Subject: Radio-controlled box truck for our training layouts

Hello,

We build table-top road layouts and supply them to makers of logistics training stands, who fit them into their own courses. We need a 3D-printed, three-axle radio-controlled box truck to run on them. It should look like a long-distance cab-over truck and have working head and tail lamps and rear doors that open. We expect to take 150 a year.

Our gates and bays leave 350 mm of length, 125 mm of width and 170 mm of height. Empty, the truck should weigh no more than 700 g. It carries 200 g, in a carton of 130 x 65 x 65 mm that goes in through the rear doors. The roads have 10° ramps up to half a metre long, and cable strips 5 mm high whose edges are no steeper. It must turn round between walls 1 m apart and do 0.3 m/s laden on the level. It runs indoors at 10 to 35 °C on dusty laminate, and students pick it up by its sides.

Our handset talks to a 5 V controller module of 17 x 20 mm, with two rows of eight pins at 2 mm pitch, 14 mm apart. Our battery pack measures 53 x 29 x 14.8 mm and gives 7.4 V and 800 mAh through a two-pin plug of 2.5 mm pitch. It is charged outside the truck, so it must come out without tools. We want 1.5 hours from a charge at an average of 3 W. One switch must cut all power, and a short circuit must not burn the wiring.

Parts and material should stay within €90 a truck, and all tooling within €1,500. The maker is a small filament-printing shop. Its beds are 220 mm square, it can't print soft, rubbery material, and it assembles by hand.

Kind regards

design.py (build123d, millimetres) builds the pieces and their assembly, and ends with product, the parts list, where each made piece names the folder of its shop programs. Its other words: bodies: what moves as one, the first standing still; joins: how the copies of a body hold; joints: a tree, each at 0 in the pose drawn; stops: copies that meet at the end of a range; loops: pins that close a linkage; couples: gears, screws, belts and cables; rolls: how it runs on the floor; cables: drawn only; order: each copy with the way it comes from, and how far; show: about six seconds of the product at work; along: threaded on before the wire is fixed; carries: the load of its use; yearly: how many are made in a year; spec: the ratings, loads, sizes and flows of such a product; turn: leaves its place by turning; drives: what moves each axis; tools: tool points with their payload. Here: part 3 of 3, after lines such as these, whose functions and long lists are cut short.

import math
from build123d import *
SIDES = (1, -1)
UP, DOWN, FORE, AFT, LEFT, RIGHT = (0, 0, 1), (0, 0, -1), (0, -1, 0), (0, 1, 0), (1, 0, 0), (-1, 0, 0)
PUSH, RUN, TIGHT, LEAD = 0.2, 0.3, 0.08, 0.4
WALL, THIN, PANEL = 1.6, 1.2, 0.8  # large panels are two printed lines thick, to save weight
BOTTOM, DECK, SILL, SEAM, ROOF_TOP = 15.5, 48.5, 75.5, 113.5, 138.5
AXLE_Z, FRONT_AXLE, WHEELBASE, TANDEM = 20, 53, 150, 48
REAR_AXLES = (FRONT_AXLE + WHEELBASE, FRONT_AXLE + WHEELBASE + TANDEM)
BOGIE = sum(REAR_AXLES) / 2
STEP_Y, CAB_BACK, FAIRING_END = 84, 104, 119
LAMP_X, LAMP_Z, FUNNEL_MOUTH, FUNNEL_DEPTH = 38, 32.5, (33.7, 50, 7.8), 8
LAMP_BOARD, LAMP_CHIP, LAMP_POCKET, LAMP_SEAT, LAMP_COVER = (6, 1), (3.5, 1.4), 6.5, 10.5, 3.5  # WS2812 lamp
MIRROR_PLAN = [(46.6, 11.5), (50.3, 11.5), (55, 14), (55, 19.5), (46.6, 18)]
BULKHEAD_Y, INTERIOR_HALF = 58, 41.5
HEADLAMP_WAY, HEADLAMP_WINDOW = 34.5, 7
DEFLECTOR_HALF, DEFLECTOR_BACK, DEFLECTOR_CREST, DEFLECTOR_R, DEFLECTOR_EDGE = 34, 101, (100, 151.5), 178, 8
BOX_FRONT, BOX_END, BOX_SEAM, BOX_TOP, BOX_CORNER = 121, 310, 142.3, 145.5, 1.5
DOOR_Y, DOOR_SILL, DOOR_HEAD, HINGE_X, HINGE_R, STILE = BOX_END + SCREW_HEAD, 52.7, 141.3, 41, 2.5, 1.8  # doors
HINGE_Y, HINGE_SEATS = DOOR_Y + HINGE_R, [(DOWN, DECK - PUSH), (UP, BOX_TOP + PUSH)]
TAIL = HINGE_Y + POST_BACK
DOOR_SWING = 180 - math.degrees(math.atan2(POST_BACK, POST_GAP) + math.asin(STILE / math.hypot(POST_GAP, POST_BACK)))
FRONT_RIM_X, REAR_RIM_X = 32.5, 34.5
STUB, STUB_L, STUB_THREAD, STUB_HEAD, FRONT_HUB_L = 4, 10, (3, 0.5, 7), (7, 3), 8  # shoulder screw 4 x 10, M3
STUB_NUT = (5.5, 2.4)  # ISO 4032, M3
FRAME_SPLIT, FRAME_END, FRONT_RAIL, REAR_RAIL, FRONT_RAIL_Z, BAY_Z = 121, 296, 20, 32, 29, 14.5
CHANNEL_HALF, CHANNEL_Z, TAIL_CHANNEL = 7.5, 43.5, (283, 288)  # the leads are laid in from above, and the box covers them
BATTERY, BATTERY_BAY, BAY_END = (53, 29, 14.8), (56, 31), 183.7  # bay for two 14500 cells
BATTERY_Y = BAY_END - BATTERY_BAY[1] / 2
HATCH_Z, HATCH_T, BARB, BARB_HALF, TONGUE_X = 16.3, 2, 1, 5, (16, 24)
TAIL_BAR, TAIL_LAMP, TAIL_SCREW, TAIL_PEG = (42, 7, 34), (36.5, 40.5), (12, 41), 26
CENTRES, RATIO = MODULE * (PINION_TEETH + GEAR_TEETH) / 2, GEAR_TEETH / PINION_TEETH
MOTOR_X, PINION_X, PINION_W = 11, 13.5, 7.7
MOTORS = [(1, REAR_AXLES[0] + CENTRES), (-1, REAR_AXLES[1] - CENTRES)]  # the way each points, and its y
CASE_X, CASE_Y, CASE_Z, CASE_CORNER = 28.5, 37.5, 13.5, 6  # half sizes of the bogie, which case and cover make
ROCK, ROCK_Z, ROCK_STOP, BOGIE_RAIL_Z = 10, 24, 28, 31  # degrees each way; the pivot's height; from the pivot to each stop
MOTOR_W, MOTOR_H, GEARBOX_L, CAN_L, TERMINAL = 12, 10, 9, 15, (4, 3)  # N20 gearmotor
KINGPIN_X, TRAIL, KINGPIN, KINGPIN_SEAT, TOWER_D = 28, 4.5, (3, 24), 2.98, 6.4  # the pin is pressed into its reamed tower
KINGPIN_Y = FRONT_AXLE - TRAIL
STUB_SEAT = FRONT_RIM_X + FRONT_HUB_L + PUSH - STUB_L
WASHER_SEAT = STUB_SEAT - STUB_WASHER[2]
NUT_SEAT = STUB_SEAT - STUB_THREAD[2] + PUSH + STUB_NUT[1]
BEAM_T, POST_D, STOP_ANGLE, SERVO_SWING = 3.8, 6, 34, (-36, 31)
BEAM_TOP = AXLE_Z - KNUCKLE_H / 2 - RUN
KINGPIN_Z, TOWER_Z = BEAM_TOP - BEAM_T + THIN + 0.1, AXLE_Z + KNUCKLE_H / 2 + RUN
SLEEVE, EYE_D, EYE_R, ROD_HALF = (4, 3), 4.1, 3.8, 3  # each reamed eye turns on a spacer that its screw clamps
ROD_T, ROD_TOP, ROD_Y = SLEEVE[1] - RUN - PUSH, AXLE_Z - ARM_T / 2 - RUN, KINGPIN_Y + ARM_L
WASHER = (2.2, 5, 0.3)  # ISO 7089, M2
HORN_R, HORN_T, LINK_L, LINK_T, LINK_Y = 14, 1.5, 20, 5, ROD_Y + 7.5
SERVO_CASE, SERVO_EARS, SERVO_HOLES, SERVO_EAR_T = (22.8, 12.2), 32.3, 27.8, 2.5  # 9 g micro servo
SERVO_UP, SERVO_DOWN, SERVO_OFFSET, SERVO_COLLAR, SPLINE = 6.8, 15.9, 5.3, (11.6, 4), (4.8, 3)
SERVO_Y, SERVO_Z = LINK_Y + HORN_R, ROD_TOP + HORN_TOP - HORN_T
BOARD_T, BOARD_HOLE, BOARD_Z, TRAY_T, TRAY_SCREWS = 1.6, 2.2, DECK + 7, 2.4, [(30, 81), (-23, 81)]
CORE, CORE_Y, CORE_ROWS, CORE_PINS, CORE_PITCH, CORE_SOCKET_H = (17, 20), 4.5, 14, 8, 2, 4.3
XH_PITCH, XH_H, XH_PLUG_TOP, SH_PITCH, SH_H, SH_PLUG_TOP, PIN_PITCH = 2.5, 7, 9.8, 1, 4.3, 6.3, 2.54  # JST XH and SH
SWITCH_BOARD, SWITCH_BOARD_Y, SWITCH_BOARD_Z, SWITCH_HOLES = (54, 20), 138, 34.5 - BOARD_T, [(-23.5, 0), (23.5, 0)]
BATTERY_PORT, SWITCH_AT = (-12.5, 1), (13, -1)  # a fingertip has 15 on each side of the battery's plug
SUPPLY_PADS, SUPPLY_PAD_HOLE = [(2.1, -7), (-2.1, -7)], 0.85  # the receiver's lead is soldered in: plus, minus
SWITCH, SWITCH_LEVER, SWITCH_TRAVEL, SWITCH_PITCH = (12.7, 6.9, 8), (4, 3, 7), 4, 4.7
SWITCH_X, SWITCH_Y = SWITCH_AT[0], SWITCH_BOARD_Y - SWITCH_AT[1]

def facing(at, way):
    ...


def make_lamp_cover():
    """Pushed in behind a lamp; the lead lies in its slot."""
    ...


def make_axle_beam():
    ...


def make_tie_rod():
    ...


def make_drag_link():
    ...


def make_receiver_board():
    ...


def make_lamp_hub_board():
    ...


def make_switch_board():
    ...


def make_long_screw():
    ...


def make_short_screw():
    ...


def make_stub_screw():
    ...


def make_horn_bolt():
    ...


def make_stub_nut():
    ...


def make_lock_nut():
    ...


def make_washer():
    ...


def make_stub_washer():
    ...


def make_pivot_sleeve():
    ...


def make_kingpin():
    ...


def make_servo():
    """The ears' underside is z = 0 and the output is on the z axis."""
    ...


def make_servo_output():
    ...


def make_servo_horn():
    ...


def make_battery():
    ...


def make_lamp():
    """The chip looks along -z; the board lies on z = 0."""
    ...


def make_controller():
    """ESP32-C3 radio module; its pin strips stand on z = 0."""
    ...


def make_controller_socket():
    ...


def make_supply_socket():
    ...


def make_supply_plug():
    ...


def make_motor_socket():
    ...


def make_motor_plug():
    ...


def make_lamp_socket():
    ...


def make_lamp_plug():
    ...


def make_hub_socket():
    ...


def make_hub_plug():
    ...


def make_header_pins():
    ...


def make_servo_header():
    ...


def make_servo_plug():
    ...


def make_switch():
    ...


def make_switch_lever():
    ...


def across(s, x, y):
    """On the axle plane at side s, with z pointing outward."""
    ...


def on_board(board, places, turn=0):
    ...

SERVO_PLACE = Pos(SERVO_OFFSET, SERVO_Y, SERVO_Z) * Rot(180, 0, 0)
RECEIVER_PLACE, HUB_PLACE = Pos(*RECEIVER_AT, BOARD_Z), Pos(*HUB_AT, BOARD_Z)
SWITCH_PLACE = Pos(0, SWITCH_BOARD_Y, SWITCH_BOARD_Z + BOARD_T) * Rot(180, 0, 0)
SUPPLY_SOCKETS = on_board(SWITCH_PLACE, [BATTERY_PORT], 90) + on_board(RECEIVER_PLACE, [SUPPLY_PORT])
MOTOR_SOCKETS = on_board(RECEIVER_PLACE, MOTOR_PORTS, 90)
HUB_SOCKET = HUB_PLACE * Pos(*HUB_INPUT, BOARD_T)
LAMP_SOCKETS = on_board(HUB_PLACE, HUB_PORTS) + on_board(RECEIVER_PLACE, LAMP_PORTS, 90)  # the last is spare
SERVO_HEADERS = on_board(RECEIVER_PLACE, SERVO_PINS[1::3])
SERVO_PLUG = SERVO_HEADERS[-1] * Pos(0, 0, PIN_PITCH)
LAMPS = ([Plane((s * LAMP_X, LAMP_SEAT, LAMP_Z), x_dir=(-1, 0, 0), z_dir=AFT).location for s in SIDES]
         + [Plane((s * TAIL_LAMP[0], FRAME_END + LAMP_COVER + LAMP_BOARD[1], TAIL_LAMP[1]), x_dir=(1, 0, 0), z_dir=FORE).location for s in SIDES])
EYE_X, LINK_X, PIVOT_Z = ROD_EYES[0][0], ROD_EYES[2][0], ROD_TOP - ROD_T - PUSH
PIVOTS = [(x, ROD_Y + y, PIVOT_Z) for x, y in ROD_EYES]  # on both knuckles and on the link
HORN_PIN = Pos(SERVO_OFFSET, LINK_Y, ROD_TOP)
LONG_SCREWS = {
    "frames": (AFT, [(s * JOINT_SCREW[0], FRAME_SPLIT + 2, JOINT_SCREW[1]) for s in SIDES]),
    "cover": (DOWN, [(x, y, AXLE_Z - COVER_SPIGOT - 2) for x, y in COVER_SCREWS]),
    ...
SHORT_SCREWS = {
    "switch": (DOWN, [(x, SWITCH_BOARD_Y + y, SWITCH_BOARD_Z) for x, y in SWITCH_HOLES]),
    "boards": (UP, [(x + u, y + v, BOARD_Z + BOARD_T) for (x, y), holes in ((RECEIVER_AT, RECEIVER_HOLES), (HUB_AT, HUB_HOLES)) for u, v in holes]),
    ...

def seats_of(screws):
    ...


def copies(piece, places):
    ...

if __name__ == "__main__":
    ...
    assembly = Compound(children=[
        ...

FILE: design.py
        *copies(make_stub_screw(), [across(s, STUB_SEAT, FRONT_AXLE) for s in SIDES]),  # Stub screw
        *copies(make_stub_washer(), [across(s, WASHER_SEAT, FRONT_AXLE) for s in SIDES]),  # Stub washer
        *copies(make_stub_nut(), [across(s, NUT_SEAT - STUB_NUT[1], FRONT_AXLE) * Rot(0, 0, 30) for s in SIDES]),  # Stub nut
        *copies(make_kingpin(), [Pos(s * KINGPIN_X, KINGPIN_Y, KINGPIN_Z) for s in SIDES]),  # Kingpin
        Pos(0, KINGPIN_Y, BEAM_TOP) * make_axle_beam(),  # Axle beam-1
        Pos(0, ROD_Y, ROD_TOP) * make_tie_rod(),  # Tie rod-1
        Pos(LINK_X + LINK_L / 2, LINK_Y, ROD_TOP + RUN) * make_drag_link(),  # Drag link-1
        *copies(make_pivot_sleeve(), [Pos(*at) for at in PIVOTS] + [HORN_PIN]),  # Pivot sleeve
        HORN_PIN * facing((0, 0, -HORN_T), DOWN) * make_horn_bolt(),  # Horn bolt-1
        HORN_PIN * Pos(0, 0, SLEEVE[1]) * make_washer(),  # Washer-1
        HORN_PIN * Pos(0, 0, SLEEVE[1] + WASHER[2]) * make_lock_nut(),  # Lock nut-1
        SERVO_PLACE * make_servo(),  # Servo-1
        SERVO_PLACE * make_servo_output(),  # Servo output-1
        SERVO_PLACE * make_servo_horn(),  # Servo horn-1
        Pos(0, BATTERY_Y, HATCH_Z + HATCH_T) * make_battery(),  # Battery-1
        RECEIVER_PLACE * make_receiver_board(),  # Receiver board-1
        HUB_PLACE * make_lamp_hub_board(),  # Lamp hub board-1
        SWITCH_PLACE * make_switch_board(),  # Switch board-1
        SWITCH_PLACE * Pos(*SWITCH_AT, BOARD_T) * make_switch(),  # Switch-1
        SWITCH_PLACE * Pos(*SWITCH_AT, BOARD_T) * make_switch_lever(),  # Switch lever-1
        *copies(make_controller_socket(), on_board(RECEIVER_PLACE, [(s * CORE_ROWS / 2, CORE_Y) for s in SIDES])),  # Controller socket
        RECEIVER_PLACE * Pos(0, CORE_Y, BOARD_T + CORE_SOCKET_H) * make_controller(),  # Controller-1
        *copies(make_supply_socket(), SUPPLY_SOCKETS),  # Supply socket
        *copies(make_supply_plug(), SUPPLY_SOCKETS),  # Supply plug
        *copies(make_motor_socket(), MOTOR_SOCKETS),  # Motor socket
        *copies(make_motor_plug(), MOTOR_SOCKETS),  # Motor plug
        *copies(make_lamp_socket(), LAMP_SOCKETS),  # Lamp socket
        *copies(make_lamp_plug(), LAMP_SOCKETS[:-1]),  # Lamp plug
        HUB_SOCKET * make_hub_socket(),  # Hub socket-1
        HUB_SOCKET * make_hub_plug(),  # Hub plug-1
        *copies(make_servo_header(), SERVO_HEADERS),  # Servo header
        *copies(make_header_pins(), SERVO_HEADERS),  # Header pins
        SERVO_PLUG * make_servo_plug(),  # Servo plug-1
        *copies(make_lamp(), LAMPS),  # Lamp
        *copies(make_lamp_cover(), [lamp * Pos(0, 0, LAMP_BOARD[1]) for lamp in LAMPS]),  # Lamp cover
        *copies(make_long_screw(), seats_of(LONG_SCREWS)),  # Long screw
        *copies(make_short_screw(), seats_of(SHORT_SCREWS)),  # Short screw
    ])


# ---------------------------------------------------------------- the product

def names(piece, *numbers):
    return [f"{piece}-{k}" for k in numbers]


def screws(group):
    piece, table = ("Long screw", LONG_SCREWS) if group in LONG_SCREWS else ("Short screw", SHORT_SCREWS)
    groups = [name for name, (_, places) in table.items() for _ in places]
    return [f"{piece}-{k + 1}" for k, name in enumerate(groups) if name == group]


def put(pieces, way=None, travel=0):
    step = {"put": [pieces] if isinstance(pieces, str) else pieces}
    return {**step, "from": list(way), "travel": travel} if way else step


def drive_in(group):
    return put(screws(group), {**LONG_SCREWS, **SHORT_SCREWS}[group][0], 20)


def group(name, *steps):
    return {"group": name, "steps": list(steps)}


def made(material, finish, *pieces):
    return {name: {"folder": name.lower().replace(" ", "_"), "material": material, "finish": finish} for name in pieces}


def bought(name, material, finish, grams, **more):
    return {"bought": name, "material": material, "finish": finish, "grams": grams, **more}


def hinge(name, on, moves, at, axis, **more):
    return {"name": name, "type": "hinge", "on": on, "moves": moves, "at": list(at), "axis": list(axis), **more}


def lead(d, colour, *points, start="frame"):
    """A lead through points, each with its direction; its first two lie on the body that it starts from."""
    return {"d": d, "finish": colour + " plastic", "through": [[start if k < 2 else "frame", list(at), list(way)] for k, (at, way) in enumerate(points)]}


def ribbon(d, colours, across, onto, *points):
    """Wires side by side; across is how they lie at the first point, onto the step from pin to pin at the last."""
    ways, sides = [Vector(way).normalized() for _, way in points], [Vector(across) * d]
    for before, way in zip(ways, ways[1:]):  # carried round each bend without a twist
        sides.append(sides[-1] - (before + way) * (way.dot(sides[-1]) / (1 + way.dot(before))))
    sides = [side * math.copysign(1, sides[-1].dot(Vector(onto))) for side in sides[:-1]] + [Vector(onto)]
    return [lead(d, colour, *[([round(v, 2) for v in Vector(at) + side * (k - (len(colours) - 1) / 2)], way) for (at, way), side in zip(points, sides)])
            for k, colour in enumerate(colours)]


def mouth(socket, top, offset=0.0):
    """Where a wire leaves a plug."""
    return tuple(round(v, 2) for v in (socket * Pos(offset, 0, top)).position)


WHEEL_SIDES = [LEFT, RIGHT] * 3

RIMS = names("Front rim", 1, 2) + names("Rear rim", 1, 2, 3, 4)
RECEIVER_SOCKETS = ["Supply socket-2", *names("Controller socket", 1, 2), *names("Motor socket", 1, 2), *names("Lamp socket", 5, 6)]
HUB_SOCKETS = ["Hub socket-1", *names("Lamp socket", 1, 2, 3, 4)]
GREEN, BLACK, WHITE = "#5cc943 plastic", "black plastic", "white plastic"
LOOM_Z, SH_STEP = CHANNEL_Z + 2, (SH_PITCH, 0, 0)
LAMP_WIRES, SERVO_WIRES = ("red", "white", "black"), ("orange", "red", "brown")
N20, SERVO = "micro metal gear motor N20, 6 V, 400 rpm", "hobby servo micro 9 g, plastic gears, 5 V, 0.15 N m"
SLIDE_SWITCH, HEADER = "slide switch SPDT, 12.7 x 6.9, 4 mm travel, lever 7", "pin header 1x3, 2.54 mm pitch, straight"


def wheel(k):
    return [RIMS[k - 1], f"Tyre-{k}", f"Hub cap-{k}"]


def fit_wheel(k, screw):
    (rim, tyre, cap), way = wheel(k), WHEEL_SIDES[k - 1]
    return [group(f"wheel {k}", put(rim), put(tyre, way, 20)), put(f"@wheel {k}", way, 25), put(screw, way, 25), put(cap, way, 15)]


def rise(x, z):
    """The way that the leads share: forward under the box, and up through the deck behind the seats."""
    return [((x, CAB_BACK - 2, z), FORE), ((x, CAB_BACK - 7, z + 5), UP)]


def battery_lead():
    """Long enough for the pack to come out of its bay before it is unplugged."""
    x, y, z = end = mouth(SUPPLY_SOCKETS[0], XH_PLUG_TOP)
    return ribbon(1.2, ("red", "black"), (1.1, 0, 0), (0, -XH_PITCH, 0), ((-20.5, BATTERY_Y - BATTERY[1] / 2, 25.7), FORE), ((-20.5, 150.5, 25.7), FORE),
                  ((-26, y + 1, 24), FORE), ((-19, y - 10, 23), LEFT), ((x + 8, y - 10, 22), LEFT), ((x + 13, y - 5, 21), AFT), ((x + 8, y, z - 3.8), RIGHT),
                  ((x + 3.8, y, z - 3.8), RIGHT), (end, UP))


def supply_lead(colour, pad, e):
    """One pole, from the switch board to the receiver."""
    end, x, (u, y) = mouth(SUPPLY_SOCKETS[1], XH_PLUG_TOP, e * XH_PITCH / 2), math.copysign(0.75, pad[0]), (pad[0], SWITCH_BOARD_Y - pad[1])
    return lead(1.2, colour, ((u, y, SWITCH_BOARD_Z + BOARD_T), UP), ((u, y, 38), UP), ((x, y - 8, LOOM_Z), FORE),
                *rise(x, LOOM_Z), ((x, 95, 68), UP), ((end[0] + 4, end[1] + 11, 78), FORE), (end, DOWN))


def motor_lead(k, colour, e):
    """Up through the case near the bogie's pivot, where the rocking moves it by 2 at most."""
    (way, y), end, z = MOTORS[k], mouth(MOTOR_SOCKETS[k], SH_PLUG_TOP, e * SH_PITCH / 2), LOOM_Z + 1
    tag, side, x = (-way * v for v in (GEARBOX_L + CAN_L + TERMINAL[1] - MOTOR_X - 0.6, 18.5, 2.6 - e * 0.45))
    return lead(0.8, colour, ((tag, y + e * TERMINAL[0], AXLE_Z + 0.9), UP), ((tag - way, y + e * 2, AXLE_Z + CASE_Z), UP), ((side, y + e * 0.5, 40), UP),
                ((-way * 11, y + e * 0.5, z), (way, 0, 0)), ((x, y - 8, z), FORE), *rise(x, z), ((x, 96, 64), UP),
                (((x + end[0]) / 2, (96 + end[1]) / 2, 75 + 5 * k), (end[0] - x, end[1] - 96, 0)), (end, DOWN), start="bogie")


def headlamp_lead(s, port):
    """With a loop of 150 behind the bulkhead: it is plugged while the cab lies beside the chassis."""
    end, floor, x = mouth(LAMP_SOCKETS[port], SH_PLUG_TOP), DECK + 4.5, s * HEADLAMP_WAY
    loop = [((27, 66, 108), UP), ((27, 78, 123), AFT), ((29, 89, 106), DOWN)] if s > 0 else [((-8, 66, 106), LEFT)]
    return ribbon(0.7, LAMP_WIRES, LEFT, SH_STEP, ((s * LAMP_X, LAMP_SEAT + LAMP_BOARD[1], LAMP_Z), AFT), ((s * LAMP_X, 16, LAMP_Z), AFT),
                  ((s * 37, 20, 37), UP), ((s * 35.5, 20, 47), UP), ((x, 26, floor), AFT), ((x, BULKHEAD_Y - 0.5, floor), AFT),
                  ((s * 36.5, 61.8, 59), UP), ((s * 36.5, 61.8, 80), UP), *loop, ((end[0], end[1], 78), DOWN), (end, DOWN))


def tail_lamp_lead(s, port):
    (lamp, z), x, floor, end = TAIL_LAMP, s * 5.8, CHANNEL_Z + 1.4, mouth(LAMP_SOCKETS[port], SH_PLUG_TOP)
    across, lane = sum(TAIL_CHANNEL) / 2, s * 4.6
    return ribbon(0.7, LAMP_WIRES, LEFT, SH_STEP, ((s * lamp, FRAME_END + LAMP_COVER, z), FORE), ((s * lamp, FRAME_END - 1, z), FORE), ((s * lamp, across + 4, floor), FORE),
                  ((s * (REAR_RAIL + 0.5), across, floor), (-s, 0, 0)), ((s * 8.6, across, floor), (-s, 0, 0)), ((lane, across - 4, floor), FORE), ((lane, FRAME_SPLIT - 8, floor), FORE),
                  *rise(x, floor), ((x + 2, 97, 64), UP), (((x + end[0]) / 2, 90, 74 if s < 0 else 78), (end[0] - x, -15, 0)), (end, DOWN))


product = {
    "name": "CyberFreight radio-controlled box truck",
    "yearly": 150,
    "pieces": {
        **made("PLA", GREEN, "Cab", "Roof", "Deflector", "Left skirt", "Right skirt", "Hub cap"),
        **made("PLA", BLACK, "Grille", "Window frame", "Left mirror", "Right mirror", "Interior", "Seats",
               "Left mudguard", "Right mudguard", "Front rim", "Rear rim"),
        **made("PLA", WHITE, "Box", "Box roof", "Door frame", "Left door", "Right door"),
        **made("PETG", BLACK, "Front frame", "Rear frame", "Drive case", "Drive cover", "Battery hatch", "Tray", "Axle beam", "Tail bar", "Lamp cover"),
        **made("PETG", "grey plastic", "Rear axle", "Pinion", "Tie rod", "Drag link"),
        **made("PA12", "grey plastic", "Axle gear", "Axle bush", "Knuckle"),  # nylon on PETG and PLA, greased
        **made("TPU", "black rubber", "Tyre"),
        **made("FR4", "green plastic", "Receiver board", "Lamp hub board", "Switch board"),
        "Motor": bought(N20, "steel", "zinc steel", 8.5),
        "Motor shaft": bought(N20, "steel", "steel", 1.5),
        "Servo": bought(SERVO, "pa6, glass-filled", "blue plastic", 8.3),
        "Servo output": bought(SERVO, "pom", WHITE, 0.3),
        "Servo horn": bought(SERVO, "pom", WHITE, 0.4),
        "Battery": bought("lithium-ion battery pack 2 x 14500, 7.4 V, 0.8 Ah, with its own protection and balancing board and thermistor", "lithium cells in pvc", "blue plastic", 42),
        "Controller": bought("ESP32-C3 radio controller module, 2.4 GHz, 5 V, 0.4 W", "FR4", BLACK, 3),
        "Controller socket": bought("pin header, female 1x8, 2 mm pitch, 4.3 mm high", "pbt", BLACK, 0.2),
        "Lamp": bought("WS2812 colour LED module 6 x 6, 5 V, 0.2 W, with lead", "FR4", BLACK, 0.2),
        "Switch": bought(SLIDE_SWITCH, "zinc steel", "zinc steel", 1.5),
        "Switch lever": bought(SLIDE_SWITCH, "pom", BLACK, 0.3),
        "Supply socket": bought("JST XH socket B2B-XH-A, 2 pins, 3 A", "pa6", WHITE, 0.3),
        "Supply plug": bought("JST XH plug XHP-2, 2 pins, 3 A", "pa6", WHITE, 0.2),
        "Motor socket": bought("JST SH socket BM02B, 2 pins, 1 A", "pa6", WHITE, 0.05),
        "Motor plug": bought("JST SH plug SHR-02V, 2 pins, 1 A", "pa6", WHITE, 0.03),
        "Lamp socket": bought("JST SH socket BM03B, 3 pins, 1 A", "pa6", WHITE, 0.06),
        "Lamp plug": bought("JST SH plug SHR-03V, 3 pins, 1 A", "pa6", WHITE, 0.04),
        "Hub socket": bought("JST SH socket BM04B, 4 pins, 1 A", "pa6", WHITE, 0.07),
        "Hub plug": bought("JST SH plug SHR-04V, 4 pins, 1 A", "pa6", WHITE, 0.05),
        "Servo header": bought(HEADER, "pbt", BLACK, 0.06),
        "Header pins": bought(HEADER, "brass, gold flash", "gold", 0.12),
        "Servo plug": bought("servo plug, 3 pins, 2.54 mm pitch", "pbt", BLACK, 0.4),
        "Long screw": {"bought": "TAPPING 2x8", "finish": "blackened steel"},
        "Short screw": {"bought": "TAPPING 2x6", "finish": "blackened steel"},
        "Hinge screw": {"bought": "TAPPING 2x10", "finish": "blackened steel"},
        "Flange screw": bought("washer-head thread-forming screw 2 x 8, flange 7", "steel", "blackened steel", 0.4,
                               threads=[{"male": True, "d": 2, "pitch": -0.9, "from": [0, 0, 0], "to": [0, 0, -8]}]),
        "Pivot sleeve": bought("round spacer M2 x 3, bore 2.2, outside 4, nylon", "pa6", WHITE, 0.03),
        "Bogie sleeve": bought("round spacer M3 x 4, bore 3.2, outside 6, nylon", "pa6", WHITE, 0.09),
        "Bogie screw": {"bought": "TAPPING 2.9x9.5", "finish": "blackened steel"},
        # the wheel turns on the stub screw, so it is set in its nut with medium thread lock, at 0.15 N m
        "Stub screw": bought("shoulder screw 4 x 10, M3, 12.9", "alloy steel 12.9", "blackened steel", 2.1,
                             threads=[{"male": True, "d": STUB_THREAD[0], "pitch": STUB_THREAD[1], "from": [0, 0, -1.5], "to": [0, 0, -STUB_THREAD[2]]}]),
        "Stub washer": {"bought": "ISO7089 M3"},
        "Stub nut": {"bought": "ISO4032 M3"},
        "Strike screw": {"bought": "WOOD 4x12"},
        "Dowel": {"bought": "ISO2338 3x6"},
        "Horn bolt": {"bought": "ISO7045 M2x8"},
        "Washer": {"bought": "ISO7089 M2"},
        "Lock nut": {"bought": "ISO10511 M2"},
        "Kingpin": {"bought": "ISO2338 3x24"},
        "Magnet": {"bought": "MAGNET 8x3"},
    },
    "bodies": {
        "frame": ["Front frame-1", "Rear frame-1"],
        "bogie": ["Drive case-1", "Drive cover-1", *screws("cover"), *names("Motor", 1, 2), *names("Bogie sleeve", 1, 2), *names("Bogie screw", 1, 2)],
        "horn": ["Servo output-1", "Servo horn-1", "Horn bolt-1", "Pivot sleeve-4", "Washer-1", "Lock nut-1"],
        "link": ["Drag link-1", "Pivot sleeve-3", "Flange screw-7"],
        "tie rod": ["Tie rod-1"],
        "left knuckle": ["Knuckle-1", "Stub screw-1", "Stub washer-1", "Stub nut-1", "Pivot sleeve-1", "Flange screw-5"],
        "right knuckle": ["Knuckle-2", "Stub screw-2", "Stub washer-2", "Stub nut-2", "Pivot sleeve-2", "Flange screw-6"],
        "left wheel": wheel(1),
        "right wheel": wheel(2),
        **{f"axle {k + 1}": [f"Rear axle-{k}", f"Axle gear-{k}", f"Axle bush-{k}", *wheel(2 * k + 1), *wheel(2 * k + 2), *names("Flange screw", 2 * k - 1, 2 * k)] for k in (1, 2)},
        **{f"pinion {k + 1}": [f"Motor shaft-{k}", f"Pinion-{k}"] for k in (1, 2)},
        "left door": ["Left door-1", "Magnet-1"],
        "right door": ["Right door-1", "Magnet-2"],
        "switch lever": ["Switch lever-1"],
    },
    "joins": [
        ["Left mirror-1", "Window frame-1", "snap"], ["Right mirror-1", "Window frame-1", "snap"],
        ["Door frame-1", "Box-1", "snap"], ["Battery hatch-1", "Rear frame-1", "snap"],
        ["Magnet-1", "Left door-1", "glue"], ["Magnet-2", "Right door-1", "glue"],
        *[[pin, "Front frame-1", "press"] for pin in names("Kingpin", 1, 2)],
        *[[f"Tyre-{k}", rim, "press"] for k, rim in enumerate(RIMS, 1)],  # stretched on, its bead in the rim's groove
        *[[f"Hub cap-{k}", rim, "press"] for k, rim in enumerate(RIMS, 1)],
        *[[f"Lamp cover-{k}", "Cab-1" if k < 3 else "Tail bar-1", "press"] for k in (1, 2, 3, 4)],
        *[[part, "Switch board-1", "solder"] for part in ("Switch-1", "Supply socket-1")],
        *[[part, "Lamp hub board-1", "solder"] for part in HUB_SOCKETS],
        *[[part, "Receiver board-1", "solder"] for part in RECEIVER_SOCKETS + names("Header pins", 1, 2, 3, 4)],
        *[[f"Servo header-{k}", f"Header pins-{k}", "press"] for k in (1, 2, 3, 4)],  # as sold
        # plugs and the controller are held by their spring contacts, and pull out by hand
        *[[f"{kind} plug-{k}", f"{kind} socket-{k}", "press"] for kind, count in (("Supply", 2), ("Motor", 2), ("Lamp", 5), ("Hub", 1)) for k in range(1, count + 1)],
        *[["Controller-1", part, "press"] for part in names("Controller socket", 1, 2)],
        ["Servo plug-1", "Header pins-4", "press"],
    ],
    "joints": [
        hinge("steering", "frame", "horn", (SERVO_OFFSET, SERVO_Y, ROD_TOP), UP, range=list(SERVO_SWING)),
        # the next four don't turn all round: the horn swings them, and posts stop the knuckles at 34 degrees
        hinge("link", "horn", "link", (SERVO_OFFSET, LINK_Y, ROD_TOP), UP),
        hinge("left kingpin", "frame", "left knuckle", (KINGPIN_X, KINGPIN_Y, AXLE_Z), UP),
        hinge("right kingpin", "frame", "right knuckle", (-KINGPIN_X, KINGPIN_Y, AXLE_Z), UP),
        hinge("tie rod", "left knuckle", "tie rod", (EYE_X, ROD_Y, ROD_TOP), UP),
        hinge("left wheel", "left knuckle", "left wheel", (FRONT_RIM_X, FRONT_AXLE, AXLE_Z), LEFT),
        hinge("right wheel", "right knuckle", "right wheel", (-FRONT_RIM_X, FRONT_AXLE, AXLE_Z), LEFT),
        hinge("bogie", "frame", "bogie", (0, BOGIE, ROCK_Z), LEFT, range=[-ROCK, ROCK], holds_by="load"),  # uneven ground rocks it
        *[hinge(f"axle {k + 2}", "bogie", f"axle {k + 2}", (0, y, AXLE_Z), LEFT) for k, y in enumerate(REAR_AXLES)],
        *[hinge(f"pinion {k + 2}", "bogie", f"pinion {k + 2}", (way * MOTOR_X, y, AXLE_Z), LEFT) for k, (way, y) in enumerate(MOTORS)],
        *[hinge(f"{side} door", "frame", f"{side} door", (s * HINGE_X, HINGE_Y, DOOR_SILL), (0, 0, -s),
                range=[0, round(DOOR_SWING)], holds_by=[f"Magnet-{k + 1}", f"Strike screw-{k + 1}"])
          for k, (side, s) in enumerate((("left", 1), ("right", -1)))],
        {"name": "power switch", "type": "slide", "on": "frame", "moves": "switch lever",
         "at": [SWITCH_X, SWITCH_Y, SWITCH_BOARD_Z - SWITCH[2]], "axis": list(LEFT), "range": [0, SWITCH_TRAVEL]},
    ],
    "stops": [*[{"joint": f"{side} door", "at": round(DOOR_SWING), "between": [f"{side.title()} door-1", "Door frame-1"]} for side in ("left", "right")],
              *[{"joint": "bogie", "at": e * ROCK, "between": ["Drive case-1", "Rear frame-1"]} for e in SIDES]],
    "loops": [{"between": ["tie rod", "right knuckle"], "at": [-EYE_X, ROD_Y, ROD_TOP], "axis": list(UP)},
              {"between": ["link", "tie rod"], "at": [LINK_X, LINK_Y, ROD_TOP], "axis": list(UP)}],
    # each pinion drives its axle; the pair is listed from the axle's side
    "couples": [{"follows": f"pinion {k + 1}", "drive": f"axle {k + 1}", "ratio": -RATIO, "between": [f"Pinion-{k}", f"Axle gear-{k}"]} for k in (1, 2)],
    "rolls": {"along": list(FORE), "wheels": [["left wheel", "Tyre-1"], ["right wheel", "Tyre-2"], ["axle 2", "Tyre-3"], ["axle 3", "Tyre-5"]]},
    # a motor gives 0.0075 N m steadily, and 0.017 at the bridge's limit of 0.24 A; the 12:22 pair loses 7%
    "drives": [{"joint": "steering", "by": ["Servo-1", "Servo output-1"], "rated": 0.05, "peak": 0.15, "speed": 500},
               *[{"joint": f"axle {k + 1}", "by": [f"Motor-{k}", f"Motor shaft-{k}"], "rated": 0.0128, "peak": 0.029, "speed": round(2400 / RATIO)} for k in (1, 2)]],
    "tools": [{"on": "Box-1", "at": [0, (BOX_FRONT + BOX_END) / 2, DECK + PANEL], "payload_kg": 0.2}],
    "carries": [{"on": ["Box-1"], "newtons": 2}],
    # Rails
    #   7.4 V, 3 A at most: protected battery > switch board (2 A resettable fuse; slide switch, which cuts every drive) > receiver J1
    #   5 V, 2 A: the receiver's step-down converter > controller 0.08 A, servo 0.7 A at stall, four lamps 0.16 A at most
    #   3.3 V: the controller's own regulator > its outputs; its program puts the DRV8847 bridge to sleep when the radio signal is lost
    #   a divider gives it the battery's voltage, and it stops the drives at 6.6 V; the pack is charged outside, by its USB charger
    # Loads
    #   motor of axle 2: bridge A (1 A), J2, a red and a black wire; pulses limit it to 6 V, and a sense resistor to 0.24 A (0.9 W at stall)
    #   motor of axle 3: bridge B (1 A), J3, likewise; it points the other way and is driven in reverse
    #   servo with its potentiometer: first servo port, flat lead of three wires
    #   lamps: first lamp port > three wires > pins 1 to 3 of the hub's four-pin input; its diode drops the 5 V to 4.3 > a flat lead of three wires to each;
    #   they run at half power, which keeps their PLA pockets cool
    "cables": [
        *battery_lead(), supply_lead("red", SUPPLY_PADS[0], -1), supply_lead("black", SUPPLY_PADS[1], 1),
        *[motor_lead(k, colour, e) for k in (0, 1) for colour, e in (("red", -1), ("black", 1))],
        *ribbon(1.1, SERVO_WIRES, AFT, (0, PIN_PITCH, 0), ((SERVO_CASE[0] / 2, SERVO_Y, SERVO_Z + SERVO_DOWN - 4), LEFT), ((15.5, SERVO_Y, 47), UP),
                ((12, 82, 74), UP), ((-5, 75, 88), RIGHT), (mouth(SERVO_PLUG, 14), DOWN)),
        *ribbon(0.7, LAMP_WIRES, AFT, SH_STEP, (mouth(LAMP_SOCKETS[4], SH_PLUG_TOP), UP), ((7, 75, 72), (5, -2, 0)), (mouth(HUB_SOCKET, SH_PLUG_TOP, -SH_PITCH / 2), DOWN)),
        *headlamp_lead(-1, 0), *headlamp_lead(1, 1), *tail_lamp_lead(-1, 2), *tail_lamp_lead(1, 3),
    ],
    "order": [
        put("Front frame-1"), put("Rear frame-1", UP, 40), drive_in("frames"),
        group("bogie", put("Drive case-1"),
              *[step for k, way in ((1, 1), (2, -1)) for step in (
                  group(f"drive {k}", put([f"Motor-{k}", f"Motor shaft-{k}"]), put(f"Pinion-{k}", (way, 0, 0), 15),
                        group(f"rear axle {k}", put(f"Rear axle-{k}"), put(f"Axle gear-{k}", (way, 0, 0), 30), put(f"Axle bush-{k}", (-way, 0, 0), 30)),
                        put(f"@rear axle {k}", (0, -way, 0), 10)),
                  put(f"@drive {k}", DOWN, 30))],
              put("Drive cover-1", DOWN, 20), drive_in("cover")),
        put("@bogie", DOWN, 30),
        *[put(f"{piece}-{k}", way, 15) for k, way in ((1, LEFT), (2, RIGHT)) for piece in ("Bogie sleeve", "Bogie screw")],
        group("servo", put(["Servo-1", "Servo output-1", "Servo horn-1"]), put("Horn bolt-1", DOWN, 12),
              *[put(part, UP, 12) for part in ("Pivot sleeve-4", "Drag link-1", "Washer-1", "Lock nut-1")]),
        {"put": ["@servo"], "path": [[0, 14, 0], [0, 0, -40]]}, drive_in("servo"),
        *[group(f"knuckle {k}", put(f"Knuckle-{k}"), put(f"Stub nut-{k}", WHEEL_SIDES[k], 10), put(f"Stub washer-{k}", WHEEL_SIDES[k - 1], 10),
                *fit_wheel(k, f"Stub screw-{k}")) for k in (1, 2)],
        put(names("Kingpin", 1, 2), DOWN, 25), put("@knuckle 1", DOWN, 35), put("@knuckle 2", DOWN, 35), put("Axle beam-1", DOWN, 15), drive_in("beam"),
        put("Tie rod-1", DOWN, 15), put(names("Pivot sleeve", 1, 2, 3), DOWN, 10), put(names("Flange screw", 5, 6, 7), DOWN, 20),
        group("switch board", put("Switch board-1"), put(["Switch-1", "Switch lever-1"], DOWN, 10), put("Supply socket-1", DOWN, 10)),
        put("@switch board", DOWN, 40), drive_in("switch"),
        group("tail bar", put("Tail bar-1"), put(names("Lamp", 3, 4), FORE, 12), put(names("Lamp cover", 3, 4), FORE, 10)),
        put("@tail bar", AFT, 20), drive_in("tail bar"),
        put(names("Dowel", 1, 2, 3, 4), UP, 10), put("Tray-1", UP, 15), drive_in("tray"),
        group("receiver", put("Receiver board-1"), put(RECEIVER_SOCKETS, UP, 10),
              *[put([f"Servo header-{k}", f"Header pins-{k}"], UP, 10) for k in (1, 2, 3, 4)]),
        put("@receiver", UP, 20),
        group("lamp hub", put("Lamp hub board-1"), put(HUB_SOCKETS, UP, 10)), put("@lamp hub", UP, 20), drive_in("boards"),
        put("Controller-1", UP, 20), put(["Supply plug-2", "Servo plug-1", "Hub plug-1", *names("Motor plug", 1, 2), *names("Lamp plug", 3, 4, 5)], UP, 20),
        group("cab", put("Cab-1"), put("Grille-1", FORE, 12), drive_in("grille"), put(names("Lamp", 1, 2), AFT, 15), put(names("Lamp cover", 1, 2), AFT, 12),
              group("interior", put("Interior-1"), put("Seats-1", FORE, 20), drive_in("seats")), put("@interior", UP, 70), drive_in("interior"),
              group("windows", put("Window frame-1"), put("Left mirror-1", LEFT, 10), put("Right mirror-1", RIGHT, 10)), put("@windows", UP, 45),
              group("roof", put("Roof-1"), put("Deflector-1", UP, 10), drive_in("deflector")), put("@roof", UP, 15), drive_in("roof")),
        put(names("Lamp plug", 1, 2), UP, 20),  # the headlamps, with the cab beside the chassis
        put("@cab", UP, 80), drive_in("cab front"), drive_in("cab rear"),
        group("box", put("Box-1"), put(names("Strike screw", 1, 2), AFT, 20), put("Box roof-1", AFT, 200),
              group("doors", put("Door frame-1"),
                    *[step for k, door, way in ((1, "Left door", RIGHT), (2, "Right door", LEFT))
                      for step in (group(door, put(f"{door}-1"), put(f"Magnet-{k}", way, 12)), put(f"@{door}", AFT, 15))],
                    put(names("Hinge screw", 1, 2), DOWN, 20), put(names("Hinge screw", 3, 4), UP, 20)), put("@doors", AFT, 15)),
        put("@box", UP, 110), drive_in("box"),
        put(["Left skirt-1", "Right skirt-1"], DOWN, 40), drive_in("skirts"),
        put("Left mudguard-1", LEFT, 30), drive_in("left guard"), put("Right mudguard-1", RIGHT, 30), drive_in("right guard"),
        *[step for k in (1, 2, 3, 4) for step in fit_wheel(k + 2, f"Flange screw-{k}")],
        put("Battery-1", DOWN, 30), put("Supply plug-1", DOWN, 25),
        {"put": ["Battery hatch-1"], "turn": {"at": [0, BAY_END, HATCH_Z], "axis": list(LEFT), "angle": 10}, "path": [[0, -3, -0.5], [0, 0, -15]]},
    ],
    "show": [
        {"move": {"power switch": SWITCH_TRAVEL}, "seconds": 0.3},
        {"light": True, "seconds": 0.4},
        {"move": {"steering": SERVO_SWING[1]}, "seconds": 0.5},
        {"move": {"steering": SERVO_SWING[0]}, "seconds": 0.8},
        {"move": {"steering": 0}, "seconds": 0.4},
        {"move": {"roll": 300}, "seconds": 1.6},
        {"move": {"roll": 0}, "seconds": 1.4},
        {"move": {"left door": 100, "right door": 100}, "seconds": 1},
    ],
    "spec": {"grams": 600, "size": [TAIL, 2 * MIRROR_PLAN[2][0], DEFLECTOR_CREST[1]], "volts": 7.4, "watts": 3, "run_hours": 1.5},
}
